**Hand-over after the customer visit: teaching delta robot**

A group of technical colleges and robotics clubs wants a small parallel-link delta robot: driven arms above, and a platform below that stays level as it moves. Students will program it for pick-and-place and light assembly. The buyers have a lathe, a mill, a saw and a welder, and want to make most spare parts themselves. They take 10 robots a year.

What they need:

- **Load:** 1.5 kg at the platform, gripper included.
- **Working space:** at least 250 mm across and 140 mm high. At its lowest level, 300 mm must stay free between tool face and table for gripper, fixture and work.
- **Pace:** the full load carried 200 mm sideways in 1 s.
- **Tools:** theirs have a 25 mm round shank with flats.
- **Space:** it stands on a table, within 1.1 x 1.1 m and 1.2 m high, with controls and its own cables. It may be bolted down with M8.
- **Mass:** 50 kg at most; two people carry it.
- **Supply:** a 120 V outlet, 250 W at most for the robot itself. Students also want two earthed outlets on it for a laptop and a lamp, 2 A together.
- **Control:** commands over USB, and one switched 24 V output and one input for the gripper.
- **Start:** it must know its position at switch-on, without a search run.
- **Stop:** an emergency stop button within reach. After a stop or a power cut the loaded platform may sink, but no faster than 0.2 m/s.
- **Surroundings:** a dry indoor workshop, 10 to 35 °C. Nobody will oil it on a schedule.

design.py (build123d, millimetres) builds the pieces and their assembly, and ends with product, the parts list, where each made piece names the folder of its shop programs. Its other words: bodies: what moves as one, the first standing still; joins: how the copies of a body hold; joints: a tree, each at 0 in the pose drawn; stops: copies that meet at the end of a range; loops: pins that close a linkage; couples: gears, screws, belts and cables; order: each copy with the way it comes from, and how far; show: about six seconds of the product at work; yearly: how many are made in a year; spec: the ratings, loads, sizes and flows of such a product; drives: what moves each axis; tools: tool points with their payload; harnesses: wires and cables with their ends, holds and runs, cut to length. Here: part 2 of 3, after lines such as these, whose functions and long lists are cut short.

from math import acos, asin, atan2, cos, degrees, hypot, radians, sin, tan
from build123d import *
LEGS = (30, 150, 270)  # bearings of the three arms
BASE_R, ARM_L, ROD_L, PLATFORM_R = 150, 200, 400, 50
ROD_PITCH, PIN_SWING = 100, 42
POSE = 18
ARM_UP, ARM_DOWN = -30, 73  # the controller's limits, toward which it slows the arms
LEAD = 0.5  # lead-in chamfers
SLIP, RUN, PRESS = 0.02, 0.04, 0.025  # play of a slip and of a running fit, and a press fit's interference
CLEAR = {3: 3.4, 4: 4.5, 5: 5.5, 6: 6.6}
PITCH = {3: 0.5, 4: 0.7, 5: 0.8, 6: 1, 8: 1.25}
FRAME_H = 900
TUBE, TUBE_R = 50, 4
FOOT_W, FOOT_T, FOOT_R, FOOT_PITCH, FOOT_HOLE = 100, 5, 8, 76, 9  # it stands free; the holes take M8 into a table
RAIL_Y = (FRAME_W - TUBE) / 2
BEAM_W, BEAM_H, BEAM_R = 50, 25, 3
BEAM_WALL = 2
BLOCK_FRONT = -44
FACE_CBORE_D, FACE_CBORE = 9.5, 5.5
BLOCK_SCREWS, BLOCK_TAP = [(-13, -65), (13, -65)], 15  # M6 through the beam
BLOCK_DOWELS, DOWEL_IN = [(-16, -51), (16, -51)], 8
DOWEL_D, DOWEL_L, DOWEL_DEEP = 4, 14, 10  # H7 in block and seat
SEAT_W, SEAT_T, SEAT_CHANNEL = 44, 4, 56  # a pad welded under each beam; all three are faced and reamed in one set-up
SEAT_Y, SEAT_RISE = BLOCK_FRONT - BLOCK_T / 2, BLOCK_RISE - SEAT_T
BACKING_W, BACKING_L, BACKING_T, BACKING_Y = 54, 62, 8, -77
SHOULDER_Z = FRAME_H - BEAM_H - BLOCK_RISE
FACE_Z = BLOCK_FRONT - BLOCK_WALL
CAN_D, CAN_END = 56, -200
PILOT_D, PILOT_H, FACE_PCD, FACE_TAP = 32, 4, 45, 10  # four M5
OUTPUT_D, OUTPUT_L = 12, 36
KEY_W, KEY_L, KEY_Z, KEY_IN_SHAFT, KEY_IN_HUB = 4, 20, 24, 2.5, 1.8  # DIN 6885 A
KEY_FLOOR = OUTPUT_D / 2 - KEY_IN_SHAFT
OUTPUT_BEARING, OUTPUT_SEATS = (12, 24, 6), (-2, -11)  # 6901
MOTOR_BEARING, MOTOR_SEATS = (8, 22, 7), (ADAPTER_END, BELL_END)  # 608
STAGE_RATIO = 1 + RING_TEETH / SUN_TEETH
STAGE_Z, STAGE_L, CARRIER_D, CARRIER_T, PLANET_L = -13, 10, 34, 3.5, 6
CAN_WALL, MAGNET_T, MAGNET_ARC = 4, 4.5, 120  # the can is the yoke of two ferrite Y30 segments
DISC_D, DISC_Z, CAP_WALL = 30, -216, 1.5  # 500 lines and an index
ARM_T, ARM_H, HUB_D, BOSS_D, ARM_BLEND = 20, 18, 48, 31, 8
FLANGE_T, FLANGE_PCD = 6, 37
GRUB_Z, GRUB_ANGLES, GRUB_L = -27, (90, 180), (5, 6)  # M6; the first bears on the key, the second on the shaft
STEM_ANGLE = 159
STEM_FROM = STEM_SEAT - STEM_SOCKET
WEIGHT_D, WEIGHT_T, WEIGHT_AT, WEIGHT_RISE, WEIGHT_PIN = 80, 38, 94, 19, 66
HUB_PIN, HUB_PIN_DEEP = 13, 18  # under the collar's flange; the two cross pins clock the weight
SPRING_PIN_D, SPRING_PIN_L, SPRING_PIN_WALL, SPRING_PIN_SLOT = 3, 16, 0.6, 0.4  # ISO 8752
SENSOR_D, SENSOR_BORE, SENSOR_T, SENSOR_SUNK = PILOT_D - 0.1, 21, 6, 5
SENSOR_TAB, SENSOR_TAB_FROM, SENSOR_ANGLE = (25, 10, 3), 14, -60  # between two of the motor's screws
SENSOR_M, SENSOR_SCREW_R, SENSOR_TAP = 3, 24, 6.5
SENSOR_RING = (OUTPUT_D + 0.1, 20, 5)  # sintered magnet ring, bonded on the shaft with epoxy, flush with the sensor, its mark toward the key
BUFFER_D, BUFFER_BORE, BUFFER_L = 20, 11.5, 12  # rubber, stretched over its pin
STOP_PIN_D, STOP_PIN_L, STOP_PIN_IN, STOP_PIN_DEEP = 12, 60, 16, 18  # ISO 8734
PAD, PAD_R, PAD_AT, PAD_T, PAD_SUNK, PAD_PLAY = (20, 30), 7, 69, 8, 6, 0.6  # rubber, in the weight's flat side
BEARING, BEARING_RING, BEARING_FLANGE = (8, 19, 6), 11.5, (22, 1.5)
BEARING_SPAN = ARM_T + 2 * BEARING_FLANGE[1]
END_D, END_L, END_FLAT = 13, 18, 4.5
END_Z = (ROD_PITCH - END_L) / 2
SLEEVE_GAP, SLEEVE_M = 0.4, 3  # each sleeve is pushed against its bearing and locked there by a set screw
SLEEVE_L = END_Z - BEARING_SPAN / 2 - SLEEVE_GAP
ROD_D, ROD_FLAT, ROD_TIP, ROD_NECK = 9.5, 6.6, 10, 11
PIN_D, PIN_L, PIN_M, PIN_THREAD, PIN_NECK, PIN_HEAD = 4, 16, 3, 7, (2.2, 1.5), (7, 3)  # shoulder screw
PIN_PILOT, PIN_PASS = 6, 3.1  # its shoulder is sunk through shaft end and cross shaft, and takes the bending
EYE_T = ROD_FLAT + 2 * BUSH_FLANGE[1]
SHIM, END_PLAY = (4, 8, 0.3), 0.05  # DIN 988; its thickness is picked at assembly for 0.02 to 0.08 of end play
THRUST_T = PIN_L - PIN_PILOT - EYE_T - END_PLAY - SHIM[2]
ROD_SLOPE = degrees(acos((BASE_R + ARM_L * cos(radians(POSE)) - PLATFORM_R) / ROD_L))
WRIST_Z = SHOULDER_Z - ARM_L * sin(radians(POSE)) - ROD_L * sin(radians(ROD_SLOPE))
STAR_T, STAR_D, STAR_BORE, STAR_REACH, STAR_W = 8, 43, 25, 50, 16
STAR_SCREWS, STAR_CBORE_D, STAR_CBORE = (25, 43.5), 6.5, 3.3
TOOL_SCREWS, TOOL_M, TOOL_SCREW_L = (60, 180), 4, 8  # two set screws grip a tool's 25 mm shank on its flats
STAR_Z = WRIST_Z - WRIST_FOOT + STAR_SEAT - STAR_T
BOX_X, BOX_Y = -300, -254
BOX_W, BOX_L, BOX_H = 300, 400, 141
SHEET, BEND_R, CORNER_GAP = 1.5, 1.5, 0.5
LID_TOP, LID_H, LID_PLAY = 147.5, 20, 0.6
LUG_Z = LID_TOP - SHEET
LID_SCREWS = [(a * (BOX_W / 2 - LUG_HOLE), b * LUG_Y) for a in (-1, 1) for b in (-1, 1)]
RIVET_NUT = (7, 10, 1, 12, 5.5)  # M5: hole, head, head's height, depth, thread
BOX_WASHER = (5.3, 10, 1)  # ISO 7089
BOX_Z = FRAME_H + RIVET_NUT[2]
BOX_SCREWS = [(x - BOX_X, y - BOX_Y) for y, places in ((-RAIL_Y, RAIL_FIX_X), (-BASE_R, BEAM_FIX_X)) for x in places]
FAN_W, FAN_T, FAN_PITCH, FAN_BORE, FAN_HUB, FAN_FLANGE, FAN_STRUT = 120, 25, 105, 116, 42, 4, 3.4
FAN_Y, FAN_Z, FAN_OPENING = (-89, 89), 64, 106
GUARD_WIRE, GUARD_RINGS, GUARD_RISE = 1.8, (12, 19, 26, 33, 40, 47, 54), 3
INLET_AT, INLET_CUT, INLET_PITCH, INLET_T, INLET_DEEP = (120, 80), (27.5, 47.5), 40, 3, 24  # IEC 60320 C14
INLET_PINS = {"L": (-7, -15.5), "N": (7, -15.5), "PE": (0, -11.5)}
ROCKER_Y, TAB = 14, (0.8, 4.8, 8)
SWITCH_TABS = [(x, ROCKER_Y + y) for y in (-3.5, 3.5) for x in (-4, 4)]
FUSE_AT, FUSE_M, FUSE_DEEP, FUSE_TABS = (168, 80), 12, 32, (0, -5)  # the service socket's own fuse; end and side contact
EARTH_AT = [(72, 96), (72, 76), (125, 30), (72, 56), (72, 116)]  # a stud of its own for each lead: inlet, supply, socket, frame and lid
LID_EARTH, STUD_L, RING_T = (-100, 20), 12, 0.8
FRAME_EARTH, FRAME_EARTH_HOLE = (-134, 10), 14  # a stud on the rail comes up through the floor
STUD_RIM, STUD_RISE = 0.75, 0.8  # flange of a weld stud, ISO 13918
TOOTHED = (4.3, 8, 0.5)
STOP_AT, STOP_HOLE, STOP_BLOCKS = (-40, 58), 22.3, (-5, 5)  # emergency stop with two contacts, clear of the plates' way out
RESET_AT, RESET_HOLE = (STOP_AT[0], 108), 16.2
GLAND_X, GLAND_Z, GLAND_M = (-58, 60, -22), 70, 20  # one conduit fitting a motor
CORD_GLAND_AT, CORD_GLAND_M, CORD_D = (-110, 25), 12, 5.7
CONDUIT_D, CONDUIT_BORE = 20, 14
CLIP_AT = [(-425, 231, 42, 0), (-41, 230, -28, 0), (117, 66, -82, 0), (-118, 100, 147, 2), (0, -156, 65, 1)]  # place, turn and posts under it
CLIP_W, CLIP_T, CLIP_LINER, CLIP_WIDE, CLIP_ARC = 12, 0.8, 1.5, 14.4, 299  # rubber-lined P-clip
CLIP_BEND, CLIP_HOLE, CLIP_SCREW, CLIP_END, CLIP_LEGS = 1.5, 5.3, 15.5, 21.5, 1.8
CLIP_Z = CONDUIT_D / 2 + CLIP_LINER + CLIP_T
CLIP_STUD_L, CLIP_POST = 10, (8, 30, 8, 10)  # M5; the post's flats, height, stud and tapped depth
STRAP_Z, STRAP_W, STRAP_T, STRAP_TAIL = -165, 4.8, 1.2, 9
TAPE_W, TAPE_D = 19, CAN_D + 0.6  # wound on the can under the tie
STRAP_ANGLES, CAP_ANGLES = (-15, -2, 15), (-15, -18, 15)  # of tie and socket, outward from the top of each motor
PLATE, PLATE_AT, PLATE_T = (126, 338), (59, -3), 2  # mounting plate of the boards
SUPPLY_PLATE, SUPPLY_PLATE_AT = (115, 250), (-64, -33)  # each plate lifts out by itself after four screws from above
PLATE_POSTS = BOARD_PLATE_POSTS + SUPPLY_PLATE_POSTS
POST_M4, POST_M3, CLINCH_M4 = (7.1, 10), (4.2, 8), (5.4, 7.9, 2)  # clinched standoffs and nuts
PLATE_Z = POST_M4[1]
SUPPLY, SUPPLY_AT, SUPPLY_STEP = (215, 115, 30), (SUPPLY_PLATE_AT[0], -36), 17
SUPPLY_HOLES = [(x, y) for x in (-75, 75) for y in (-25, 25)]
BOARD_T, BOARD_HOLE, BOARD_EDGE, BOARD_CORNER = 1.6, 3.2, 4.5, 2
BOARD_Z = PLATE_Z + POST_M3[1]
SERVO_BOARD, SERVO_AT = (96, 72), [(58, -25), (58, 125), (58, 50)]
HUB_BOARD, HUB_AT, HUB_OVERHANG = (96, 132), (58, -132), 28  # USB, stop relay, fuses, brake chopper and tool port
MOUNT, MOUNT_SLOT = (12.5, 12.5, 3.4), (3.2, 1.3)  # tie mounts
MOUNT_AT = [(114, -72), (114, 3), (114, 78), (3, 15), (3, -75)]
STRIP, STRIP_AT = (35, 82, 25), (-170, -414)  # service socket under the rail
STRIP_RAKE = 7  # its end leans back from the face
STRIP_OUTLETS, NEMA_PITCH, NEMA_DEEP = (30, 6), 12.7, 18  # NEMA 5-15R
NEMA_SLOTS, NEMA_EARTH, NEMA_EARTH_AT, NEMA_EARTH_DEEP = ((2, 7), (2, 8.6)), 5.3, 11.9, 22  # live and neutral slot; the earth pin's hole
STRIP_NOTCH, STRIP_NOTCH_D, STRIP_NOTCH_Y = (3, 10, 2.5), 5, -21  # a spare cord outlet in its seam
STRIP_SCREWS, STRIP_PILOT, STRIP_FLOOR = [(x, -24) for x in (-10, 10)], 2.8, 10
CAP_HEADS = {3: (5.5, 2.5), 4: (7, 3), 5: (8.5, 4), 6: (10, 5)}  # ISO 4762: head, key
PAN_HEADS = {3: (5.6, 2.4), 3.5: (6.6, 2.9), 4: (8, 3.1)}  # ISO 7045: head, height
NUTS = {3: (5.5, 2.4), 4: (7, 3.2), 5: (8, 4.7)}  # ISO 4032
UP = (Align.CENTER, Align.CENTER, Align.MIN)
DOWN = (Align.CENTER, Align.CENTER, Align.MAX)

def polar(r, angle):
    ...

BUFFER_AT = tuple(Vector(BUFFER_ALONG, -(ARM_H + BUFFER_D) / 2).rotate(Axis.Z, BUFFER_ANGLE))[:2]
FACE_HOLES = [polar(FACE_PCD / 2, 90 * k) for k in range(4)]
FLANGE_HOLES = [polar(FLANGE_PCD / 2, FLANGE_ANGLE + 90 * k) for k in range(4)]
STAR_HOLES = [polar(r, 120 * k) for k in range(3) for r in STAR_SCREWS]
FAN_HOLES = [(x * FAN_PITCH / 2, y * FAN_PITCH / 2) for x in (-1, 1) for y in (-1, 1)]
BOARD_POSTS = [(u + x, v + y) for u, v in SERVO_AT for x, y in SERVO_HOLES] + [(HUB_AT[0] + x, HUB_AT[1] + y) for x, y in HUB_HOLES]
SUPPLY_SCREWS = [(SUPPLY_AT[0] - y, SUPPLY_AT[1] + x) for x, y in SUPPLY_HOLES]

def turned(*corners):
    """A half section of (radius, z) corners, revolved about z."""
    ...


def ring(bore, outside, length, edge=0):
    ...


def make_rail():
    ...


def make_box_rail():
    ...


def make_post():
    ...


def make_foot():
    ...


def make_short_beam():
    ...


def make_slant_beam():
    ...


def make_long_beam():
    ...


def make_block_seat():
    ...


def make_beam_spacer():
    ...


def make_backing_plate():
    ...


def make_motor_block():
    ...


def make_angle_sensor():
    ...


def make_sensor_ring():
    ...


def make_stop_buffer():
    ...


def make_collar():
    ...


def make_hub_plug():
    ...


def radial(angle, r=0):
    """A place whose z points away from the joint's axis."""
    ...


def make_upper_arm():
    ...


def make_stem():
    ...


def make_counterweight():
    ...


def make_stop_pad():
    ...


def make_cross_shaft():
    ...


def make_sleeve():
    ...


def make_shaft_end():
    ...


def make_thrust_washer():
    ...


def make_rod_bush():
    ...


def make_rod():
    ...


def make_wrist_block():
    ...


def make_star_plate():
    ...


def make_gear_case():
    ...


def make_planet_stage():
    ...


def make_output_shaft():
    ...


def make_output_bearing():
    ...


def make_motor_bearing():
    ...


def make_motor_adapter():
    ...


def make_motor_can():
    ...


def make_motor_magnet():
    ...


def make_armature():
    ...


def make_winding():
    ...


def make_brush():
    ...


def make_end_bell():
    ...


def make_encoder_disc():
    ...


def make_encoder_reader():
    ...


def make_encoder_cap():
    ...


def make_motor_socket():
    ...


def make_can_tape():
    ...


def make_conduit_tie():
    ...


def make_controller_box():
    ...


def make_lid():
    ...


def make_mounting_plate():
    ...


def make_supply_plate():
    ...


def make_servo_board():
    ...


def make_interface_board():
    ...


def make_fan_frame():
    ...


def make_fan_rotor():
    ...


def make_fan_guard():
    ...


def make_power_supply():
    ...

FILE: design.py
def make_mains_inlet():
    with BuildPart() as inlet:
        with BuildSketch():
            RectangleRounded(INLET_CUT[0] + 4, INLET_CUT[1] + 4, 2)
            SlotCenterToCenter(INLET_PITCH, 10)
            with GridLocations(INLET_PITCH, 0, 2, 1):
                Circle(CLEAR[3] / 2, mode=Mode.SUBTRACT)
        extrude(amount=INLET_T)
        with BuildSketch():
            RectangleRounded(INLET_CUT[0] - 0.4, INLET_CUT[1] - 0.4, 2.3)
        extrude(amount=-INLET_DEEP)
        with BuildSketch(Plane.XY.offset(INLET_T)):  # IEC 60320 C14
            with Locations((0, -13.5)):
                Polygon((-12.3, -8.3), (12.3, -8.3), (12.3, 3.3), (7.3, 8.3), (-7.3, 8.3), (-12.3, 3.3), align=None)
        extrude(amount=-16.5, mode=Mode.SUBTRACT)
        with Locations(*[(x, y, INLET_T - 16.5) for x, y in INLET_PINS.values()]):
            Box(2, 4, 15, align=UP)
        with Locations(*[(x, y, -INLET_DEEP) for x, y in [*INLET_PINS.values(), *SWITCH_TABS]]):
            Box(*TAB, align=DOWN)
        with Locations((0, ROCKER_Y, INLET_T)):
            Box(19.2, 13, 18, mode=Mode.SUBTRACT)
        with BuildSketch(Plane.XY.offset(INLET_T)):  # fuse drawer
            Rectangle(24, 8)
            Rectangle(23, 7, mode=Mode.SUBTRACT)
        extrude(amount=-1.5, mode=Mode.SUBTRACT)
    return inlet.part


def make_mains_rocker():
    with BuildPart() as rocker:
        with BuildSketch(Plane.XZ):
            Polygon((-8.8, 3.2), (-8.2, -3), (8.2, -3), (8.8, 3.2), (0, 1.8), align=None)
        extrude(amount=6.3, both=True)
    return rocker.part


def make_stop_button_body():
    return turned((0, -13), (11, -13), (11, 0), (14.75, 0), (14.75, 10), (13.75, 11), (9.2, 11), (9.2, 5), (0, 5))


def make_stop_button_head():
    with BuildPart() as head:
        with Locations((0, 0, 20)):
            Cylinder(20, 19, align=UP)
            fillet(head.edges().group_by(Axis.Z)[-1], 9.5)
            Cylinder(9, 10, align=DOWN)
    return head.part


def make_stop_button_nut():
    return hexagon(22, 27, 6)


def make_stop_button_contact():
    with BuildPart() as contact:
        with Locations((0, 0, -13)):
            Box(29.5, 29.5, 6, align=DOWN)
            with Locations(*[(0, y) for y in STOP_BLOCKS]):
                Box(38, 9.7, 34, align=DOWN)
        with Locations(*[(x, y, -39) for x in (-19, 19) for y in STOP_BLOCKS]):
            Box(12, 4.5, 4.5, mode=Mode.SUBTRACT)  # screw terminals
    return contact.part


def make_reset_button_body():
    with BuildPart() as body:
        add(turned((0, -26), (7, -26), (7, -15), (8, -15), (8, 0), (9, 0), (9, 1.2), (8.2, 2), (6.1, 2), (6.1, -3), (0, -3)))
        with Locations((-4, 0, -26), (4, 0, -26)):
            Box(0.5, 2.8, 7, align=DOWN)
    return body.part


def make_reset_button_cap():
    return turned((0, -0.5), (6, -0.5), (6, 2), (5.7, 2.3), (0, 2.3))


def make_reset_button_nut():
    return hexagon(16, 18, 3)


def make_conduit_fitting():
    with BuildPart() as fitting:
        add(hexagon(CONDUIT_BORE, 27, 6))
        add(turned((CONDUIT_BORE / 2, -9), (GLAND_M / 2, -9), (GLAND_M / 2, 1), (13, 1), (13, 22), (12, 24),
                   (CONDUIT_D / 2, 24), (CONDUIT_D / 2, 6), (CONDUIT_BORE / 2, 6)))
    return fitting.part


def make_conduit_locknut():
    return hexagon(GLAND_M, 26, 5)


def make_cord_gland():
    with BuildPart() as gland:
        add(hexagon(CORD_D, 15, 13))
        add(turned((CORD_D / 2, -8), (CORD_GLAND_M / 2, -8), (CORD_GLAND_M / 2, 1), (7, 1), (7, 17), (4.5, 21), (CORD_D / 2, 21)))
    return gland.part


def make_cord_locknut():
    return hexagon(CORD_GLAND_M, 18, 5)


def make_tie_mount():
    with BuildPart() as mount:
        Box(*MOUNT[:2], 1.2, align=UP)
        Box(4, 7, MOUNT[2], align=UP)
        with Locations((0, 0, 1.2)):
            Box(MOUNT[0], *MOUNT_SLOT, align=UP, mode=Mode.SUBTRACT)
    return mount.part


def make_fuse_holder():
    r = FUSE_M / 2
    with BuildPart() as holder:
        add(turned((0, -FUSE_DEEP), (r - 0.4, -FUSE_DEEP), (r - 0.4, -10), (r, -10), (r, 0), (7.5, 0), (7.5, 3), (5.5, 3), (5.5, 7), (0, 7)))
        with Locations((0, 0, 7)):
            Box(8, 1.2, 3, mode=Mode.SUBTRACT)  # the cap opens with a screwdriver
        with Locations(*[(x, 0, -FUSE_DEEP) for x in FUSE_TABS]):
            Box(*TAB, align=DOWN)
    return holder.part


def make_fuse_holder_nut():
    return hexagon(FUSE_M, 15, 4)


def make_service_socket():
    w, l, h = STRIP
    with BuildPart() as socket:
        with BuildSketch(Plane.YZ):
            Polygon((STRIP_RAKE - l / 2, 0), (l / 2, 0), (l / 2, h), (-l / 2, h), align=None)
        extrude(amount=w / 2, both=True)
        fillet(socket.edges().group_by(Axis.Z)[1], 2)
        with BuildSketch(Plane.XY.offset(h / 2)):  # seam of its two shells
            Rectangle(w, l)
            with Locations((0, STRIP_RAKE / 4)):
                RectangleRounded(w - 1.5, l - STRIP_RAKE / 2 - 1.5, 1.5, mode=Mode.SUBTRACT)
        extrude(amount=0.5, both=True, mode=Mode.SUBTRACT)
        with BuildSketch(Plane.YZ.offset(w / 2)):
            with Locations((STRIP_NOTCH_Y, h / 2)):
                Circle(STRIP_NOTCH_D / 2)
                Rectangle(*STRIP_NOTCH[1:], align=(Align.MAX, Align.CENTER))
        extrude(amount=-STRIP_NOTCH[0], mode=Mode.SUBTRACT)
        for side, slot in zip((-1, 1), NEMA_SLOTS):
            with Locations(*[(side * NEMA_PITCH / 2, -y, h) for y in STRIP_OUTLETS]):
                Box(*slot, NEMA_DEEP, align=DOWN, mode=Mode.SUBTRACT)
        with BuildSketch(Plane.XY.offset(h)):
            with Locations(*[(0, NEMA_EARTH_AT - y) for y in STRIP_OUTLETS]):
                Circle(NEMA_EARTH / 2)
                Rectangle(NEMA_EARTH, NEMA_EARTH / 2, align=(Align.CENTER, Align.MIN))
        extrude(amount=-NEMA_EARTH_DEEP, mode=Mode.SUBTRACT)
        with Locations(*[(x, -y, h) for x, y in STRIP_SCREWS]):
            CounterBoreHole(2, 4, h - STRIP_FLOOR)
    return socket.part


# Standard parts


def hexagon(bore, flats, height):
    with BuildPart() as nut:
        with BuildSketch():
            RegularPolygon(flats / 2, 6, major_radius=False)
            Circle(bore / 2, mode=Mode.SUBTRACT)
        extrude(amount=height)
    return nut.part


def cap_screw(d, length):
    head, key = CAP_HEADS[d]
    with BuildPart() as screw:
        Cylinder(head / 2, d, align=UP)
        Cylinder(d / 2, length, align=DOWN)
        chamfer(screw.edges().group_by(Axis.Z)[0] + screw.edges().group_by(Axis.Z)[-1], d / 10)
        with BuildSketch(Plane.XY.offset(d)):
            RegularPolygon(key / 2, 6, major_radius=False)
        extrude(amount=-0.55 * d, mode=Mode.SUBTRACT)
    return screw.part


def pan_screw(d, length):
    head, height = PAN_HEADS[d]
    with BuildPart() as screw:
        Cylinder(head / 2, height, align=UP)
        fillet(screw.edges().group_by(Axis.Z)[-1], height / 2)
        Cylinder(d / 2, length, align=DOWN)
        chamfer(screw.edges().group_by(Axis.Z)[0], d / 10)
        with BuildSketch(Plane.XY.offset(height)):
            Rectangle(d, d / 5)
            Rectangle(d / 5, d)
        extrude(amount=-height / 2, mode=Mode.SUBTRACT)
    return screw.part


def set_screw(d, length):
    with BuildPart() as screw:
        Cylinder(d / 2, length, align=DOWN)
        chamfer(screw.edges().group_by(Axis.Z)[0], d / 10)
        with BuildSketch():
            RegularPolygon(d / 4, 6, major_radius=False)
        extrude(amount=-0.4 * length, mode=Mode.SUBTRACT)
    return screw.part


def dowel(d, length):
    with BuildPart() as pin:
        Cylinder(d / 2, length, align=UP)
        chamfer(pin.edges().filter_by(GeomType.CIRCLE), d / 10)
    return pin.part


def make_stem_pin():
    with BuildPart() as pin:
        Cylinder(SPRING_PIN_D / 2, SPRING_PIN_L)
        chamfer(pin.edges().filter_by(GeomType.CIRCLE), SPRING_PIN_WALL / 2)
        Hole(SPRING_PIN_D / 2 - SPRING_PIN_WALL)
        Box(SPRING_PIN_SLOT, SPRING_PIN_D, SPRING_PIN_L, align=(Align.CENTER, Align.MAX, Align.CENTER), mode=Mode.SUBTRACT)
    return pin.part


def make_shaft_key():
    with BuildPart() as key:
        with BuildSketch():
            SlotOverall(KEY_L, KEY_W)
        extrude(amount=KEY_W)
        chamfer(key.edges().group_by(Axis.Z)[0] + key.edges().group_by(Axis.Z)[-1], 0.2)
    return key.part


def make_rod_pin():
    (neck, neck_l), (head, head_h), r = PIN_NECK, PIN_HEAD, (PIN_D - RUN) / 2
    with BuildPart() as pin:
        add(turned((0, -PIN_THREAD), (PIN_M / 2 - 0.3, -PIN_THREAD), (PIN_M / 2, 0.3 - PIN_THREAD), (PIN_M / 2, -neck_l), (neck / 2, -neck_l), (neck / 2, 0),
                   (r, 0), (r, PIN_L), (head / 2, PIN_L), (head / 2, PIN_L + head_h - 0.3), (head / 2 - 0.3, PIN_L + head_h), (0, PIN_L + head_h)))
        with BuildSketch(Plane.XY.offset(PIN_L + head_h)):
            RegularPolygon(1, 6, major_radius=False)
        extrude(amount=-head_h / 2, mode=Mode.SUBTRACT)
    return pin.part


def make_bearing_inner():
    return ring(BEARING[0], BEARING_RING, BEARING[2])


def make_bearing_outer():
    bore, r, width, (flange, lip) = BEARING_RING / 2 + 0.05, BEARING[1] / 2, BEARING[2], BEARING_FLANGE
    return turned((bore, 0), (r - 0.3, 0), (r, 0.3), (r, width - lip), (flange / 2, width - lip), (flange / 2, width), (bore, width))


def make_rivet_nut():
    hole, head, rise, deep, thread = RIVET_NUT
    return turned((2.8, rise), (head / 2, rise), (head / 2, 0), (hole / 2, 0), (hole / 2, -deep), (2.5, -deep), (2.5, thread - deep), (2.8, thread - deep))


def weld_stud(d, length):
    r = d / 2
    return turned((0, 0), (r + STUD_RIM, 0), (r + STUD_RIM, STUD_RISE), (r, STUD_RISE), (r, length - 0.4), (r - 0.4, length), (0, length))


def make_clip_post():
    flats, height, stud, tapped = CLIP_POST
    with BuildPart() as post:
        with BuildSketch():
            RegularPolygon(flats / 2, 6, major_radius=False)
        extrude(amount=height)
        Cylinder(5 / 2, height + stud, align=UP)
        chamfer(post.edges().group_by(Axis.Z)[-1], LEAD)
        Cylinder(5 / 2, tapped, align=UP, mode=Mode.SUBTRACT)
    return post.part


def make_clip_band():
    r, bend, upper = CLIP_Z - CLIP_T / 2, CLIP_BEND + CLIP_T / 2, CLIP_LEGS - CLIP_T / 2
    fall = degrees(asin((CLIP_Z - upper - bend) / (r + bend)))
    knee = polar(r + bend, fall)[0]
    with BuildPart() as band:
        with BuildLine(Plane.XZ) as path:
            Line((CLIP_END, CLIP_T / 2), (0, CLIP_T / 2))
            CenterArc((0, CLIP_Z), r, -90, -270 - fall)
            CenterArc((knee, upper + bend), bend, 180 - fall, 90 + fall)
            Line((knee, upper), (CLIP_END, upper))
        with BuildSketch(Plane((CLIP_END, 0, CLIP_T / 2), (0, 1, 0), (-1, 0, 0))):
            Rectangle(CLIP_W, CLIP_T)
        sweep(path=path.line)
        with Locations((CLIP_SCREW, 0)):
            Hole(CLIP_HOLE / 2, 2 * CLIP_LEGS)
        fillet(band.edges().filter_by(Axis.Z).group_by(Axis.X)[-1], 0.4 * CLIP_W)
    return band.part


def make_clip_liner():
    with BuildPart() as liner:
        with BuildSketch(Plane.YZ):  # a channel that grips the band's edges
            with Locations((0, CLIP_LINER / 2)):
                Rectangle(CLIP_WIDE, CLIP_LINER + 2 * CLIP_T)
            with Locations((0, CLIP_T / 2)):
                Rectangle(CLIP_W + 0.1, CLIP_T + 0.1, mode=Mode.SUBTRACT)
            Rectangle(CLIP_W - 4, CLIP_T, align=(Align.CENTER, Align.MAX), mode=Mode.SUBTRACT)
        revolve(axis=Axis((0, 0, CLIP_Z), (0, 1, 0)), revolution_arc=CLIP_ARC)
        split(bisect_by=Plane.XY)
    return liner.part


def make_clinch_nut():
    shank, body, height = CLINCH_M4
    return turned((2, -0.9), (shank / 2, -0.9), (shank / 2, 0), (body / 2, 0), (body / 2, height), (2, height))


# Places
FLIP = Rot(180, 0, 0)
BEAMS = [Rot(0, 0, a) * Pos(BASE_R, 0, FRAME_H - BEAM_H / 2) for a in LEGS]
SHOULDERS = [Rot(0, 0, a) * Pos(BASE_R, 0, SHOULDER_Z) * Rot(-90, 0, 0) for a in LEGS]
MOTORS = [s * Pos(0, 0, FACE_Z) for s in SHOULDERS]
CAPS = [m * Rot(0, 0, a) for m, a in zip(MOTORS, CAP_ANGLES)]
STRAPS = [m * Rot(0, 0, a) * Pos(0, 0, STRAP_Z) for m, a in zip(MOTORS, STRAP_ANGLES)]
SENSORS = [s * Pos(0, 0, BLOCK_FRONT) * Rot(0, 0, SENSOR_ANGLE) for s in SHOULDERS]
ARMS = [s * Rot(0, 0, POSE) for s in SHOULDERS]
STEMS = [a * Rot(0, 0, STEM_ANGLE) for a in ARMS]
GRUBS = [[a * Pos(0, 0, GRUB_Z) * radial(angle, tip + length) for a in ARMS]
         for angle, tip, length in zip(GRUB_ANGLES, (KEY_FLOOR + KEY_W, (OUTPUT_D - SLIP) / 2), GRUB_L)]
STOP_PINS = [s * Pos(*BUFFER_AT, BLOCK_FRONT - STOP_PIN_IN) for s in SHOULDERS]
WRISTS = [Rot(0, 0, a) * Pos(PLATFORM_R, 0, WRIST_Z) * Rot(-90, 0, 0) for a in LEGS]
SHAFTS = [w * Rot(0, 0, -ROD_SLOPE) * Pos(x, 0, 0) for x in (ROD_L, 0) for w in WRISTS]  # three elbows, three wrists
SIDES = [s * Rot(0, turn, 0) for s in SHAFTS for turn in (0, 180)]
PINS = [s * Pos(0, END_FLAT, side * ROD_PITCH / 2) * Rot(-90, 0, 0) for s in SHAFTS for side in (1, -1)]
EYES = [p * Pos(0, 0, THRUST_T + EYE_T / 2) for p in PINS]
STAR = Pos(0, 0, STAR_Z) * Rot(0, 0, LEGS[0])
CORNERS = [Rot(0, 0, 90 * k) * Pos(RAIL_Y, RAIL_Y, 0) for k in range(4)]
RAILS = [Rot(0, 0, a) * Pos(0, RAIL_Y, FRAME_H - TUBE / 2) for a in (0, 90, 270, 180)]
BOX = Pos(BOX_X, BOX_Y, BOX_Z)
LID = BOX * Pos(0, 0, LID_TOP) * FLIP


def on_wall(wall, along, height):
    """A place on the outside of the box, with z pointing out and y up."""
    x, y, turn = {"+x": (BOX_W / 2, along, 90), "-x": (-BOX_W / 2, along, -90), "+y": (along, BOX_L / 2, 180), "-y": (along, -BOX_L / 2, 0)}[wall]
    return BOX * Pos(x, y, height) * Rot(0, 0, turn) * Rot(90, 0, 0)


INNER = Pos(0, 0, -SHEET) * FLIP
GUARDS = [on_wall("+x", y, FAN_Z) for y in FAN_Y]
FANS = [g * Pos(0, 0, -SHEET - FAN_T) for g in GUARDS]
INLET, FUSE_HOLDER = on_wall("-x", *INLET_AT), on_wall("-x", *FUSE_AT)
ROCKER = INLET * Pos(0, ROCKER_Y, INLET_T - 1)
STOP_BUTTON, RESET_BUTTON = on_wall("-y", *STOP_AT), on_wall("-y", *RESET_AT)
FITTINGS = [on_wall("+y", x, GLAND_Z) for x in GLAND_X]
CORD_GLAND = on_wall("+y", *CORD_GLAND_AT)
LID_FIXINGS = [BOX * Pos(*p, LUG_Z) for p in LID_SCREWS]
STUDS = [on_wall("-x", *p) * FLIP for p in EARTH_AT] + [LID * Pos(LID_EARTH[0], -LID_EARTH[1], 0)]
FRAME_STUD = BOX * Pos(*FRAME_EARTH, -RIVET_NUT[2])
EARTH_SEATS = [s * Pos(0, 0, SHEET) for s in STUDS] + [FRAME_STUD * Pos(0, 0, STUD_RISE + NUTS[4][1])]
POWER = BOX * Pos(*SUPPLY_AT, PLATE_Z + PLATE_T) * Rot(0, 0, 90)
SERVOS = [BOX * Pos(*p, BOARD_Z) for p in SERVO_AT]
CLIP_STUDS = [Pos(x, y, FRAME_H) * Rot(0, 0, turn + 90) * Pos(CLIP_SCREW, 0) for x, y, turn, _ in CLIP_AT]
CLIP_LEVELS = [[stud * Pos(0, 0, STUD_RISE + k * CLIP_POST[1]) for k in range(posts + 1)] for stud, (*_, posts) in zip(CLIP_STUDS, CLIP_AT)]
CLIP_POSTS = [place for levels in CLIP_LEVELS for place in levels[:-1]]
CLIPS = [levels[-1] * Pos(-CLIP_SCREW, 0) for levels in CLIP_LEVELS]
SERVICE = Pos(*STRIP_AT, FRAME_H - TUBE) * FLIP


def copies(piece, places):
    return [place * piece for place in places]


if __name__ == "__main__":
    assembly = Compound(children=[
        *copies(make_foot(), CORNERS),  # Foot
        *copies(make_post(), [c * Pos(0, 0, FOOT_T) for c in CORNERS]),  # Post
        *copies(make_rail(), RAILS[:3]),  # Rail
        RAILS[3] * make_box_rail(),  # Box rail-1
        BEAMS[0] * make_short_beam(),  # Short beam-1
        BEAMS[1] * make_slant_beam(),  # Slant beam-1
        BEAMS[2] * make_long_beam(),  # Long beam-1
        *copies(make_rivet_nut(), [BOX * Pos(*p, -RIVET_NUT[2]) for p in BOX_SCREWS]),  # Rivet nut
        FRAME_STUD * weld_stud(4, STUD_L),  # Frame stud-1
        *copies(make_block_seat(), [b * Pos(0, SEAT_Y, -BEAM_H / 2) * Rot(0, 180, 0) for b in BEAMS]),  # Block seat
        *copies(weld_stud(5, CLIP_STUD_L), CLIP_STUDS),  # Clip stud
        *copies(make_clip_post(), CLIP_POSTS),  # Clip post
        *copies(make_clip_band(), CLIPS),  # Clip band
        *copies(make_clip_liner(), CLIPS),  # Clip liner
        *copies(hexagon(5, *NUTS[5]), [c * Pos(CLIP_SCREW, 0, CLIP_LEGS) * Rot(0, 0, 30) for c in CLIPS]),  # Clip nut

        *copies(make_motor_block(), [s * Pos(0, 0, BLOCK_FRONT) for s in SHOULDERS]),  # Motor block
        *copies(dowel(DOWEL_D, DOWEL_L), [b * Pos(*p, -BEAM_H / 2 - SEAT_T - DOWEL_IN) for b in BEAMS for p in BLOCK_DOWELS]),  # Block dowel
        *copies(make_beam_spacer(), [b * Pos(*p, BEAM_WALL - BEAM_H / 2) for b in BEAMS for p in BLOCK_SCREWS]),  # Beam spacer
        *copies(make_backing_plate(), [b * Pos(0, BACKING_Y, BEAM_H / 2) for b in BEAMS]),  # Backing plate
        *copies(cap_screw(6, 50), [b * Pos(*p, BEAM_H / 2 + BACKING_T) for b in BEAMS for p in BLOCK_SCREWS]),  # Block screw
        *copies(cap_screw(5, 12), [s * Pos(*p, BLOCK_FRONT - FACE_CBORE) for s in SHOULDERS for p in FACE_HOLES]),  # Motor screw
        *copies(dowel(STOP_PIN_D, STOP_PIN_L), STOP_PINS),  # Stop pin
        *copies(make_stop_buffer(), [p * Pos(0, 0, STOP_PIN_L - BUFFER_L) for p in STOP_PINS]),  # Stop buffer
        *copies(make_angle_sensor(), SENSORS),  # Angle sensor
        *copies(make_sensor_ring(), [s * Pos(0, 0, SENSOR_T - SENSOR_SUNK - SENSOR_RING[2]) for s in SENSORS]),  # Sensor ring
        *copies(pan_screw(SENSOR_M, 8), [s * Pos(SENSOR_SCREW_R, 0, SENSOR_TAB[2]) for s in SENSORS]),  # Sensor screw

        *copies(make_gear_case(), MOTORS),  # Gear case
        *copies(make_output_bearing(), [m * Pos(0, 0, z) for m in MOTORS for z in OUTPUT_SEATS]),  # Output bearing
        *copies(make_output_shaft(), [m * Rot(0, 0, POSE) for m in MOTORS]),  # Output shaft
        *copies(make_shaft_key(), [a * Pos(0, 0, FACE_Z + KEY_Z) * radial(GRUB_ANGLES[0], KEY_FLOOR) for a in ARMS]),  # Shaft key
        *copies(make_planet_stage(), [m * Pos(0, 0, STAGE_Z - STAGE_L) for m in MOTORS]),  # Second stage
        *copies(make_planet_stage(), [m * Pos(0, 0, STAGE_Z - 2 * STAGE_L) for m in MOTORS]),  # First stage
        *copies(make_motor_adapter(), MOTORS),  # Motor adapter
        *copies(make_motor_can(), [m * Pos(0, 0, CAN_END) for m in MOTORS]),  # Motor can

        *copies(make_motor_magnet(), [m * Rot(0, 0, a - MAGNET_ARC / 2) for m in MOTORS for a in (0, 180)]),  # Motor magnet
        *copies(make_motor_bearing(), [m * Pos(0, 0, z) for m in MOTORS for z in MOTOR_SEATS]),  # Motor bearing
        *copies(make_armature(), MOTORS),  # Armature
        *copies(make_winding(), MOTORS),  # Winding
        *copies(make_brush(), [m * Rot(0, 0, a) for m in MOTORS for a in (0, 180)]),  # Brush
        *copies(make_end_bell(), MOTORS),  # End bell
        *copies(make_encoder_disc(), [m * Pos(0, 0, DISC_Z) for m in MOTORS]),  # Encoder disc
        *copies(make_encoder_reader(), CAPS),  # Encoder reader
        *copies(make_encoder_cap(), CAPS),  # Encoder cap
        *copies(make_motor_socket(), CAPS),  # Motor socket
        *copies(make_can_tape(), [s * Pos(0, 0, -TAPE_W / 2) for s in STRAPS]),  # Can tape
        *copies(make_conduit_tie(), STRAPS),  # Conduit tie

        *copies(make_upper_arm(), ARMS),  # Upper arm
        *copies(make_hub_plug(), [a * Pos(0, 0, FACE_Z + OUTPUT_L) for a in ARMS]),  # Hub plug
        *copies(make_collar(), [a * Pos(0, 0, -ARM_T / 2) for a in ARMS]),  # Collar
        *copies(cap_screw(4, 16), [a * Pos(*p, -ARM_T / 2 - FLANGE_T) * FLIP for a in ARMS for p in FLANGE_HOLES]),  # Collar screw
        *copies(set_screw(6, GRUB_L[0]), GRUBS[0]),  # Collar set screw
        *copies(set_screw(6, GRUB_L[1]), GRUBS[1]),  # Collar lock screw
        *copies(make_stem(), [s * radial(0, STEM_FROM) for s in STEMS]),  # Stem
        *copies(make_stem_pin(), [s * p for s in STEMS for p in (Pos(HUB_PIN, 0, HUB_PIN_DEEP - (ARM_T + SPRING_PIN_L) / 2),
                                                                Pos(WEIGHT_PIN, 0) * Rot(90, 0, 0))]),  # Stem pin
        *copies(make_counterweight(), [s * Pos(WEIGHT_AT, WEIGHT_RISE) for s in STEMS]),  # Counterweight
        *copies(make_stop_pad(), [s * Pos(PAD_AT, WEIGHT_RISE - PAD_SUNK) * Rot(-90, 0, 0) for s in STEMS]),  # Stop pad

        *copies(make_cross_shaft(), SHAFTS),  # Cross shaft
        *copies(make_bearing_outer(), [s * Pos(0, 0, BEARING_SPAN / 2 - BEARING[2]) for s in SIDES]),  # Bearing outer
        *copies(make_bearing_inner(), [s * Pos(0, 0, BEARING_SPAN / 2 - BEARING[2]) for s in SIDES]),  # Bearing inner
        *copies(make_sleeve(), [s * Pos(0, 0, BEARING_SPAN / 2) for s in SIDES]),  # Sleeve
        *copies(set_screw(SLEEVE_M, 3), [s * Pos(0, 0, (BEARING_SPAN + SLEEVE_L) / 2) * radial(-90, BEARING[0] / 2 + 3) for s in SIDES]),  # Sleeve screw
        *copies(make_shaft_end(), [s * Pos(0, 0, END_Z) for s in SIDES]),  # Shaft end
        *copies(make_thrust_washer(), PINS),  # Thrust washer
        *copies(make_rod_bush(), [e * Rot(turn, 0, 0) * Pos(0, 0, ROD_FLAT / 2) for turn in (180, 0) for e in EYES]),  # Rod bush
        *copies(make_rod(), [e * Pos(-ROD_L / 2, 0) for e in EYES[:6]]),  # Rod
        *copies(ring(*SHIM), [e * Pos(0, 0, EYE_T / 2 + END_PLAY) for e in EYES]),  # Pin shim
        *copies(make_rod_pin(), [p * Pos(0, 0, -PIN_PILOT) for p in PINS]),  # Rod pin
        *copies(make_wrist_block(), WRISTS),  # Wrist block
        STAR * make_star_plate(),  # Star plate-1
        *copies(cap_screw(3, 10), [STAR * Pos(*p, STAR_CBORE) * FLIP for p in STAR_HOLES]),  # Star screw
        *copies(set_screw(TOOL_M, TOOL_SCREW_L), [STAR * Pos(0, 0, STAR_T / 2) * radial(a, STAR_D / 2 - LEAD) for a in TOOL_SCREWS]),  # Tool screw

        BOX * make_controller_box(),  # Controller box-1
        *copies(ring(*BOX_WASHER), [BOX * Pos(*p, SHEET) for p in BOX_SCREWS]),  # Box washer
        *copies(cap_screw(5, 16), [BOX * Pos(*p, SHEET + BOX_WASHER[2]) for p in BOX_SCREWS]),  # Box screw
        *copies(ring(4, *POST_M4), [BOX * Pos(*p, 0) for p in PLATE_POSTS]),  # Plate standoff
        *copies(make_clinch_nut(), [p * INNER for p in LID_FIXINGS]),  # Clinch nut
        *copies(dowel(4, STUD_L), STUDS),  # Earth stud
        *copies(ring(*TOOTHED), [s * Pos(0, 0, z) for s in EARTH_SEATS for z in (0, TOOTHED[2] + RING_T)]),  # Earth washer
        *copies(hexagon(4, *NUTS[4]), [s * Pos(0, 0, 2 * TOOTHED[2] + RING_T) for s in EARTH_SEATS] + [FRAME_STUD * Pos(0, 0, STUD_RISE)]),  # Earth nut
        BOX * Pos(*PLATE_AT, PLATE_Z) * make_mounting_plate(),  # Mounting plate-1
        BOX * Pos(*SUPPLY_PLATE_AT, PLATE_Z) * make_supply_plate(),  # Supply plate-1
        *copies(pan_screw(4, 8), [BOX * Pos(*p, PLATE_Z + PLATE_T) for p in PLATE_POSTS]),  # Plate screw
        POWER * make_power_supply(),  # Power supply-1
        *copies(pan_screw(4, 5), [BOX * Pos(*p, PLATE_Z) * FLIP for p in SUPPLY_SCREWS]),  # Supply screw
        *copies(ring(3, *POST_M3), [BOX * Pos(*p, PLATE_Z) for p in BOARD_POSTS]),  # Board standoff
        *copies(make_tie_mount(), [BOX * Pos(*p, PLATE_Z + PLATE_T) for p in MOUNT_AT]),  # Tie mount
        *copies(make_servo_board(), SERVOS),  # Servo board
        BOX * Pos(*HUB_AT, BOARD_Z) * make_interface_board(),  # Interface board-1
        *copies(pan_screw(3, 6), [BOX * Pos(*p, BOARD_Z + BOARD_T) for p in BOARD_POSTS]),  # Board screw
        *copies(make_fan_frame(), FANS),  # Fan frame
        *copies(make_fan_rotor(), FANS),  # Fan rotor
        *copies(make_fan_guard(), GUARDS),  # Fan guard
        *copies(pan_screw(4, 12), [g * Pos(*p, GUARD_WIRE) for g in GUARDS for p in FAN_HOLES]),  # Fan screw
        *copies(hexagon(4, *NUTS[4]), [g * Pos(*p, -FAN_FLANGE) * INNER for g in GUARDS for p in FAN_HOLES]),  # Fan nut
        INLET * make_mains_inlet(),  # Mains inlet-1
        ROCKER * Rot(0, -9, 0) * make_mains_rocker(),  # Mains rocker-1
        *copies(pan_screw(3, 10), [INLET * Pos(s * INLET_PITCH / 2, 0, INLET_T) for s in (-1, 1)]),  # Inlet screw
        *copies(hexagon(3, *NUTS[3]), [INLET * Pos(s * INLET_PITCH / 2, 0, 0) * INNER for s in (-1, 1)]),  # Inlet nut
        FUSE_HOLDER * make_fuse_holder(),  # Fuse holder-1
        FUSE_HOLDER * INNER * make_fuse_holder_nut(),  # Fuse holder nut-1
        STOP_BUTTON * make_stop_button_body(),  # Stop button body-1
        STOP_BUTTON * make_stop_button_head(),  # Stop button head-1
        STOP_BUTTON * INNER * make_stop_button_nut(),  # Stop button nut-1
        STOP_BUTTON * make_stop_button_contact(),  # Stop button contact-1
        RESET_BUTTON * make_reset_button_body(),  # Reset button body-1
        RESET_BUTTON * make_reset_button_cap(),  # Reset button cap-1
        RESET_BUTTON * INNER * make_reset_button_nut(),  # Reset button nut-1
        *copies(make_conduit_fitting(), FITTINGS),  # Conduit fitting
        *copies(make_conduit_locknut(), [f * INNER for f in FITTINGS]),  # Conduit locknut
        CORD_GLAND * make_cord_gland(),  # Cord gland-1
        CORD_GLAND * INNER * make_cord_locknut(),  # Cord locknut-1
        LID * make_lid(),  # Lid-1
        *copies(pan_screw(4, 8), [p * Pos(0, 0, SHEET) for p in LID_FIXINGS]),  # Lid screw
        SERVICE * make_service_socket(),  # Service socket-1
        *copies(pan_screw(3.5, 16), [SERVICE * Pos(x, -y, STRIP_FLOOR) for x, y in STRIP_SCREWS]),  # Socket screw
    ])


def at(place, x=0, y=0, z=0):
    return list((place * Pos(x, y, z)).position)


def way(place, x=0, y=0, z=1):
    return list((place * Pos(x, y, z)).position - place.position)


def some(piece, count, group=0):
    """Names of the copies in one of a piece's like groups."""
    return [f"{piece}-{group * count + k + 1}" for k in range(count)]


def put(names, side=None, travel=30):
    step = {"put": [names] if isinstance(names, str) else names}
    return {**step, "from": side, "travel": travel} if side else step


def made(name, material, finish):
    return {name: {"folder": name.lower().replace(" ", "_"), "material": material, "finish": finish}}


def unit(name, material, finish, grams, *threads):
    return {"bought": name, "material": material, "finish": finish, "grams": grams, **({"threads": list(threads)} if threads else {})}


def thread(male, d, start, end, pitch=None):
    return {"male": male, "d": d, "pitch": pitch or PITCH[d], "from": list(start), "to": list(end)}


ABOVE, BELOW, EAST, WEST, NORTH, SOUTH = [0, 0, 1], [0, 0, -1], [1, 0, 0], [-1, 0, 0], [0, 1, 0], [0, -1, 0]
ALUMINIUM, STEEL, TURNING_STEEL = "aluminium 6061-T6", "mild steel S235", "free-cutting steel 11SMnPb30"
RED, WHITE, BLACK = "#9c1c1c paint", "#ece8dc paint", "blackened steel"
GEARMOTOR = "planetary gear motor 56 mm, 24 V, 2.2 A, 51:1, 60 rpm, 5 N m, gearhead rated for 12 N m momentarily, with 500-line encoder"
SENSOR = "hollow-shaft Hall angle sensor, bore 12, 32 x 6, absolute over 180 degrees, 5 V, 0.5 to 4.5 V out, with screened lead"
FLANGED = "flanged ball bearing F698-ZZ, 8 x 19 x 6"
FAN = "axial fan 120 x 120 x 25, 24 V, 135 m3/h"
MAINS = "IEC appliance inlet with switch and 6.3 A fuse, C14, 10 A, screwed"
FUSE = "panel fuse holder 5 x 20, M12, 250 V, with quick 2 A fuse"
STOP = "mushroom emergency stop, 22 mm hole, latching, 2 NC, 3 A 240 V"
RESET = "stainless push button, 16 mm hole, momentary, 1 NO, 3 A"
FITTING = "conduit gland M20 x 1.5 for 20 mm corrugated conduit, nylon"
GLAND = "nylon cord grip gland M12 x 1.5 for 5.6 mm cord"
CLIP = "P-clip 20 mm, band 12 wide, rubber-lined steel, M5"
BENCH_WIRED, WIRED_AFTER = "Plate screw-1", "Socket screw-1"
BENCH_EARTHS = 3  # so many of the studs get their leads on the bench

PIECES = {
    **made("Foot", STEEL, WHITE),
    **made("Post", STEEL, WHITE),
    **made("Rail", STEEL, WHITE),
    **made("Box rail", STEEL, WHITE),
    **made("Short beam", STEEL, WHITE),
    **made("Slant beam", STEEL, WHITE),
    **made("Long beam", STEEL, WHITE),
    **made("Block seat", STEEL, WHITE),
    **made("Beam spacer", TURNING_STEEL, BLACK),
    **made("Backing plate", ALUMINIUM, "aluminium"),
    **made("Motor block", ALUMINIUM, "aluminium"),
    **made("Collar", ALUMINIUM, RED),
    **made("Upper arm", ALUMINIUM, RED),
    **made("Stem", TURNING_STEEL, BLACK),
    **made("Counterweight", TURNING_STEEL, "nickel"),
    **made("Stop pad", "rubber NBR", "grey rubber"),
    **made("Stop buffer", "rubber NBR", "grey rubber"),
    **made("Cross shaft", "steel C45", BLACK),
    **made("Sleeve", TURNING_STEEL, BLACK),
    **made("Shaft end", TURNING_STEEL, "dark grey phosphate"),
    **made("Thrust washer", "stainless steel 303", "stainless steel"),
    **made("Hub plug", TURNING_STEEL, BLACK),
    **made("Rod", ALUMINIUM, RED),
    **made("Wrist block", ALUMINIUM, RED),
    **made("Star plate", ALUMINIUM, RED),
    **made("Controller box", "steel DC01", WHITE),
    **made("Lid", "steel DC01", WHITE),
    **made("Mounting plate", "aluminium 5052-H32", "aluminium"),
    **made("Supply plate", "aluminium 5052-H32", "aluminium"),
    **made("Servo board", "FR4", "green"),
    **made("Interface board", "FR4", "green"),
    "Gear case": unit(GEARMOTOR, "steel", "#77706a paint", 520, *[thread(False, 5, (*p, 0), (*p, -FACE_TAP)) for p in FACE_HOLES]),
    "Output bearing": unit(GEARMOTOR, "bearing steel", "steel", 11),
    "Output shaft": unit(GEARMOTOR, "steel C45", "steel", 80),
    "Second stage": unit(GEARMOTOR, "steel", "steel", 45),
    "First stage": unit(GEARMOTOR, "steel", "steel", 45),
    "Motor adapter": unit(GEARMOTOR, "aluminium", "aluminium", 150),
    "Motor can": unit(GEARMOTOR, "steel", "#36422a paint", 640),
    "Motor magnet": unit(GEARMOTOR, "ferrite", "dark grey", 78),
    "Motor bearing": unit(GEARMOTOR, "bearing steel", "steel", 12),
    "Armature": unit(GEARMOTOR, "electrical steel", "steel", 420),
    "Winding": unit(GEARMOTOR, "copper", "copper", 130),
    "Brush": unit(GEARMOTOR, "copper graphite", "dark grey", 2),
    "End bell": unit(GEARMOTOR, "aluminium", "aluminium", 45),
    "Encoder disc": unit(GEARMOTOR, "aluminium", "aluminium", 2),
    "Encoder reader": unit(GEARMOTOR, "pbt", "black plastic", 4),
    "Encoder cap": unit(GEARMOTOR, "pc", "black plastic", 10),
    "Motor socket": unit(GEARMOTOR, "pa6", "#3f7078 plastic", 3),
    "Angle sensor": unit(SENSOR, "pbt", "black plastic", 6),
    "Sensor ring": unit(SENSOR, "ferrite", "dark grey", 4.9),
    "Shaft key": unit("parallel key DIN6885 A 4 x 4 x 20, steel C45", "steel C45", "bright steel", 2.4),
    "Stem pin": {**unit("slotted spring pin ISO 8752 3 x 16, heavy duty, 6.32 kN", "spring steel", BLACK, 0.5), "flexible": True},
    "Stop pin": unit("hardened dowel pin 12 m6 x 60, steel, ISO 8734", "hardened steel, 60 HRC", "ground steel", 53),
    "Can tape": {**unit("PVC adhesive tape, 19 wide", "pvc", "black plastic", 1.3), "flexible": True},
    "Conduit tie": unit("nylon cable tie, 4.8 wide, 300 long", "pa6", "black plastic", 1.7),
    "Clip band": {**unit(CLIP, "zinc steel", "zinc steel", 7.7), "flexible": True},
    "Clip liner": unit(CLIP, "rubber", "black rubber", 2.1),
    "Clip stud": unit("CD weld stud M5 x 10, ISO 13918 PT", "mild steel", "copper", 1.7, thread(True, 5, (0, 0, STUD_RISE), (0, 0, CLIP_STUD_L))),
    "Clip post": unit("hexagon spacer M5 x 30, male-female, 8 across flats, steel", "zinc steel", "zinc steel", 12.7,
                      thread(False, 5, (0, 0, 0), (0, 0, CLIP_POST[3])), thread(True, 5, (0, 0, CLIP_POST[1]), (0, 0, CLIP_POST[1] + CLIP_POST[2]))),
    "Tie mount": unit("self-adhesive tie mount, 12.5 x 12.5", "pa6", "white plastic", 0.3),
    "Bearing outer": unit(FLANGED, "bearing steel", "chrome", 6),
    "Bearing inner": unit(FLANGED, "bearing steel", "chrome", 2.5),
    "Rod pin": unit("shoulder screw 4 x 16, M3, 12.9", "alloy steel 12.9", "steel", 2.7, thread(True, PIN_M, (0, 0, -PIN_NECK[1]), (0, 0, -PIN_THREAD))),
    "Rod bush": unit("flanged plain bush 4 x 5.5 x 4, flange 9.5, plastic", "filled pa6 with solid lubricant", "dark grey plastic", 0.12),
    "Pin shim": unit("shim ring 4 x 8 x 0.3, steel, DIN 988", "steel", "bright steel", 0.09),
    "Rivet nut": unit("blind rivet nut M5, flat head, sheet 0.5-3, steel", "zinc steel", "zinc steel", 2,
                      thread(False, 5, (0, 0, RIVET_NUT[4] - RIVET_NUT[3]), (0, 0, -RIVET_NUT[3]))),
    "Power supply": unit("enclosed power supply 24 V 350 W, 14.6 A, 215 x 115 x 30", "aluminium", "aluminium", 760,
                         *[thread(False, 4, (*p, 0), (*p, 4)) for p in SUPPLY_HOLES]),
    "Fan frame": unit(FAN, "pbt, glass-filled", "black plastic", 102),
    "Fan rotor": unit(FAN, "pbt, glass-filled", "dark grey plastic", 70),
    "Fan guard": unit("wire finger guard, 120 mm", "steel", "chrome", 38),
    "Mains inlet": unit(MAINS, "pa6", "black plastic", 28),
    "Mains rocker": unit(MAINS, "pc", "red plastic", 1.5),
    "Fuse holder": unit(FUSE, "pbt", "black plastic", 7, thread(True, FUSE_M, (0, 0, 0), (0, 0, -10), 1)),
    "Fuse holder nut": unit(FUSE, "pa6", "black plastic", 0.5, thread(False, FUSE_M, (0, 0, 0), (0, 0, 4), 1)),
    "Stop button body": unit(STOP, "pa6", "yellow plastic", 14, thread(True, 22, (0, 0, -13), (0, 0, -0.5), 1.5)),
    "Stop button head": unit(STOP, "pa6", "red plastic", 14),
    "Stop button nut": unit(STOP, "pa6", "grey plastic", 4, thread(False, 22, (0, 0, 0), (0, 0, 6), 1.5)),
    "Stop button contact": unit(STOP, "pa6", "grey plastic", 17),
    "Reset button body": unit(RESET, "stainless steel 304", "stainless steel", 14, thread(True, 16, (0, 0, 0), (0, 0, -15), 1)),
    "Reset button cap": unit(RESET, "stainless steel 304", "stainless steel", 2.3),
    "Reset button nut": unit(RESET, "nickel brass", "nickel", 2.4, thread(False, 16, (0, 0, 0), (0, 0, 3), 1)),
    "Conduit fitting": unit(FITTING, "pa6", "black plastic", 9, thread(True, GLAND_M, (0, 0, 0), (0, 0, -9), 1.5)),
    "Conduit locknut": unit("gland locknut M20 x 1.5, nylon", "pa6", "black plastic", 2, thread(False, GLAND_M, (0, 0, 0), (0, 0, 5), 1.5)),
    "Cord gland": unit(GLAND, "pa6", "black plastic", 4, thread(True, CORD_GLAND_M, (0, 0, 0), (0, 0, -8), 1.5)),
    "Cord locknut": unit("gland locknut M12 x 1.5, nylon", "pa6", "black plastic", 1, thread(False, CORD_GLAND_M, (0, 0, 0), (0, 0, 5), 1.5)),
    "Service socket": unit("surface socket, two earthed NEMA 5-15R outlets, 125 V", "pc", "#e4e0d4 plastic", 55),  # labelled 2 A, for a laptop or a lamp
    # Rod pins (at 0.5 N m), set screws, clip nuts and the screws of motors, collars and star go in with medium thread locker
    "Block dowel": {"bought": f"ISO2338 {DOWEL_D}x{DOWEL_L}"},
    "Block screw": {"bought": "ISO4762 M6x50"},
    "Motor screw": {"bought": "ISO4762 M5x12", "finish": BLACK},
    "Collar screw": {"bought": "ISO4762 M4x16"},
    "Collar set screw": {"bought": f"ISO4026 M6x{GRUB_L[0]}", "finish": BLACK},
    "Collar lock screw": {"bought": f"ISO4026 M6x{GRUB_L[1]}", "finish": BLACK},
    "Sensor screw": {"bought": f"ISO7045 M{SENSOR_M}x8"},
    "Sleeve screw": {"bought": f"ISO4026 M{SLEEVE_M}x3", "finish": BLACK},
    "Tool screw": {"bought": f"ISO4026 M{TOOL_M}x{TOOL_SCREW_L}", "finish": BLACK},
    "Clip nut": {"bought": "ISO4032 M5"},
    "Star screw": {"bought": "ISO4762 M3x10", "finish": BLACK},
    "Box washer": {"bought": "ISO7089 M5"},
    "Box screw": {"bought": "ISO4762 M5x16"},
    "Plate standoff": {"bought": "STANDOFF M4x10"},
    "Board standoff": {"bought": "STANDOFF M3x8"},
    "Clinch nut": {"bought": "CLINCH M4"},
    "Earth stud": {"bought": "STUD M4x12"},
    "Frame stud": unit("CD weld stud M4 x 12, ISO 13918 PT", "mild steel", "copper", 1.3, thread(True, 4, (0, 0, STUD_RISE), (0, 0, STUD_L))),
    "Earth washer": unit("serrated lock washer DIN 6798 A, M4", "zinc steel", "zinc steel", 0.15),
    "Earth nut": {"bought": "ISO4032 M4"},
    "Plate screw": {"bought": "ISO7045 M4x8"},
    "Supply screw": {"bought": "ISO7045 M4x5"},  # the supply takes 3 mm at most
    "Board screw": {"bought": "ISO7045 M3x6"},
    "Fan screw": {"bought": "ISO7045 M4x12"},
    "Fan nut": {"bought": "ISO4032 M4"},
    "Inlet screw": {"bought": "ISO7045 M3x10"},
    "Inlet nut": {"bought": "ISO4032 M3"},
    "Lid screw": {"bought": "ISO7045 M4x8"},
    "Socket screw": {"bought": "TAPPING 3.5x16"},
}

BEAM_NAMES = ("Short beam-1", "Slant beam-1", "Long beam-1")
ON_ARM = ("Upper arm", "Hub plug", "Collar", "Collar set screw", "Collar lock screw", "Output shaft", "Sensor ring", "Shaft key", "Stem",
          "Counterweight", "Stop pad")
RAIL_RING = ("Rail-3", "Rail-1", "Rail-2", "Box rail-1")  # in turn round the frame, each before the post numbered by its place in this list
ON_SHAFT = ("Bearing inner", "Sleeve", "Sleeve screw", "Shaft end", "Thrust washer", "Pin shim", "Rod pin")


def gearmotor_parts(k):
    single = ("Gear case", "Output shaft", "Second stage", "First stage", "Motor adapter", "Motor can", "Armature", "Winding", "End bell",
              "Encoder disc", "Encoder reader", "Encoder cap", "Motor socket")
    paired = ("Output bearing", "Motor magnet", "Motor bearing", "Brush")
    return [f"{name}-{k + 1}" for name in single] + [copy for name in paired for copy in some(name, 2, k)]


def rod_bushes(n):
    """The two on a rod's inner side, then the two under the pins' heads."""
    return some("Rod bush", 2 * len(EYES))[n - 1::6]


def bodies():
    found = {"frame": []}
    for k, n in enumerate((1, 2, 3)):
        found[f"arm {n}"] = [f"{name}-{n}" for name in ON_ARM] + some("Collar screw", 4, k) + some("Stem pin", 2, k) + some("Bearing outer", 2, k)
        for joint, s in (("elbow", k), ("wrist", k + 3)):
            found[f"{joint} shaft {n}"] = [f"Cross shaft-{s + 1}"] + [copy for name in ON_SHAFT for copy in some(name, 2, s)]
        found[f"second stage {n}"], found[f"first stage {n}"] = [f"Second stage-{n}"], [f"First stage-{n}"]
        found[f"rotor {n}"] = [f"Armature-{n}", f"Winding-{n}", f"Encoder disc-{n}"]
    for n in range(1, 7):
        found[f"rod {n}"] = [f"Rod-{n}"] + rod_bushes(n)
    found["platform"] = ["Star plate-1"] + some("Wrist block", 3) + some("Star screw", 6) + some("Tool screw", 2) + some("Bearing outer", 6, 1)
    return {**found, "fan 1": ["Fan rotor-1"], "fan 2": ["Fan rotor-2"], "rocker": ["Mains rocker-1"],
            "stop head": ["Stop button head-1"], "reset cap": ["Reset button cap-1"]}


def hinge(name, on, moves, place, *limits):
    return {"name": name, "type": "hinge", "on": on, "moves": moves, "at": at(place), "axis": way(place), **({"range": list(limits)} if limits else {})}


def joints():
    found = []
    for k, n in enumerate((1, 2, 3)):
        found += [
            hinge(f"shoulder {n}", "frame", f"arm {n}", MOTORS[k], ARM_UP - POSE, ARM_DOWN - POSE),
            hinge(f"elbow {n}", f"arm {n}", f"elbow shaft {n}", SHAFTS[k], -90, 60),
            hinge(f"upper pin {2 * n - 1}", f"elbow shaft {n}", f"rod {2 * n - 1}", PINS[2 * k], -PIN_SWING, PIN_SWING),
            hinge(f"upper pin {2 * n}", f"elbow shaft {n}", f"rod {2 * n}", PINS[2 * k + 1], -PIN_SWING, PIN_SWING),
            hinge(f"lower pin {2 * n - 1}", f"rod {2 * n - 1}", f"wrist shaft {n}", PINS[2 * k + 6], -PIN_SWING, PIN_SWING),
            *[hinge(f"{part} {n}", "frame", f"{part} {n}", MOTORS[k]) for part in ("second stage", "first stage", "rotor")],
        ]
    return found + [
        hinge("wrist 1", "wrist shaft 1", "platform", SHAFTS[3], -50, 60),
        *[hinge(f"fan {k + 1}", "frame", f"fan {k + 1}", FANS[k]) for k in range(2)],
        hinge("mains switch", "frame", "rocker", ROCKER * Rot(-90, 0, 0), 0, 18),
        {"name": "stop button", "type": "slide", "on": "frame", "moves": "stop head", "at": at(STOP_BUTTON), "axis": way(STOP_BUTTON, z=-1), "range": [0, 5]},
        {"name": "reset button", "type": "slide", "on": "frame", "moves": "reset cap", "at": at(RESET_BUTTON), "axis": way(RESET_BUTTON, z=-1), "range": [0, 2.5]},
    ]


def loops():
    pins = [([f"rod {2 * k + 2}", f"wrist shaft {k + 1}"], PINS[2 * k + 7]) for k in range(3)]
    wrists = [([f"wrist shaft {k + 1}", "platform"], SHAFTS[k + 3] * Pos(0, 0, s * (BEARING_SPAN - BEARING[2]) / 2))
              for k in (1, 2) for s in (-1, 1)]  # one at each bearing
    return [{"between": pair, "at": at(place), "axis": way(place)} for pair, place in pins + wrists]


def couples():
    train = (("shoulder", "Output shaft"), ("second stage", "Second stage"), ("first stage", "First stage"), ("rotor", "Armature"))
    return [{"follows": f"{fast} {n}", "drive": f"{slow} {n}", "ratio": STAGE_RATIO, "between": [f"{sun}-{n}", f"{carrier}-{n}"], "unit": True}
            for n in (1, 2, 3) for (slow, carrier), (fast, sun) in zip(train, train[1:])]


def joins():
    welds = [("Long beam-1", "Rail-2"), ("Long beam-1", "Rail-3"), ("Slant beam-1", "Long beam-1"), ("Slant beam-1", "Rail-1"),
             ("Short beam-1", "Long beam-1"), ("Short beam-1", "Slant beam-1")]  # MIG, in a jig; ground flush
    welds += zip(some("Block seat", 3), BEAM_NAMES)
    welds += zip(["Frame stud-1"] + some("Clip stud", len(CLIPS)),
                 ("Rail-2", "Rail-2", "Slant beam-1", "Short beam-1", "Slant beam-1", "Long beam-1"))  # stud-welded before coating
    for k in range(4):
        post, before, after = f"Post-{k + 1}", RAIL_RING[k], RAIL_RING[(k + 1) % 4]
        welds += [(post, f"Foot-{k + 1}"), (post, before), (post, after), (before, after)]
    pressed = [(bush, f"Rod-{n}") for n in range(1, 7) for bush in rod_bushes(n)]
    for k, n in enumerate((1, 2, 3)):
        pressed += [(pin, f"Motor block-{n}") for pin in some("Block dowel", 2, k) + [f"Stop pin-{n}"]]
        pressed += [(f"Stop buffer-{n}", f"Stop pin-{n}")]
        pressed += [(pin, f"{name}-{n}") for pin, outer in zip(some("Stem pin", 2, k), ("Upper arm", "Counterweight")) for name in (outer, "Stem")]
        # A transition fit: the flange and the sleeve locate each bearing
        pressed += [(b, f"Upper arm-{n}") for b in some("Bearing outer", 2, k)] + [(b, f"Wrist block-{n}") for b in some("Bearing outer", 2, k + 3)]
    # Self-clinching: the sheet flows into their knurls
    pressed += [(part, "Controller box-1") for part in some("Plate standoff", len(PLATE_POSTS)) + some("Clinch nut", 4) + some("Earth stud", len(EARTH_AT))]
    pressed += [(post, "Mounting plate-1") for post in some("Board standoff", len(BOARD_POSTS))] + [(f"Earth stud-{len(STUDS)}", "Lid-1")]
    return ([[*pair, "weld"] for pair in welds] + [[*pair, "press"] for pair in pressed]
            + [[nut, tube, "crimp"] for k, tube in enumerate(("Box rail-1", "Long beam-1")) for nut in some("Rivet nut", 2, k)]
            + [[mount, "Mounting plate-1", "glue"] for mount in some("Tie mount", len(MOUNT_AT))]
            + [[f"{first}-{n}", f"{second}-{n}", how] for n in (1, 2, 3)
               for first, second, how in (("Stop pad", "Counterweight", "glue"), ("Sensor ring", "Output shaft", "glue"),
                                          ("Can tape", "Motor can", "glue"), ("Conduit tie", "Can tape", "tie"))])


def shaft_steps(s):
    """Two bearings, a cross shaft, its sleeves and its ends go into an arm or a wrist block."""
    sides = [(2 * s + j + 1, way(SIDES[2 * s + j])) for j in range(2)]
    return ([put([f"Bearing outer-{n}", f"Bearing inner-{n}"], out, 15) for n, out in sides] + [put(f"Cross shaft-{s + 1}", sides[0][1], 80)]
            + [put(f"Sleeve-{n}", out, 60) for n, out in sides] + [put(some("Sleeve screw", 2, s), way(SHAFTS[s] * radial(-90)))]
            + [put(f"Shaft end-{n}", out) for n, out in sides])
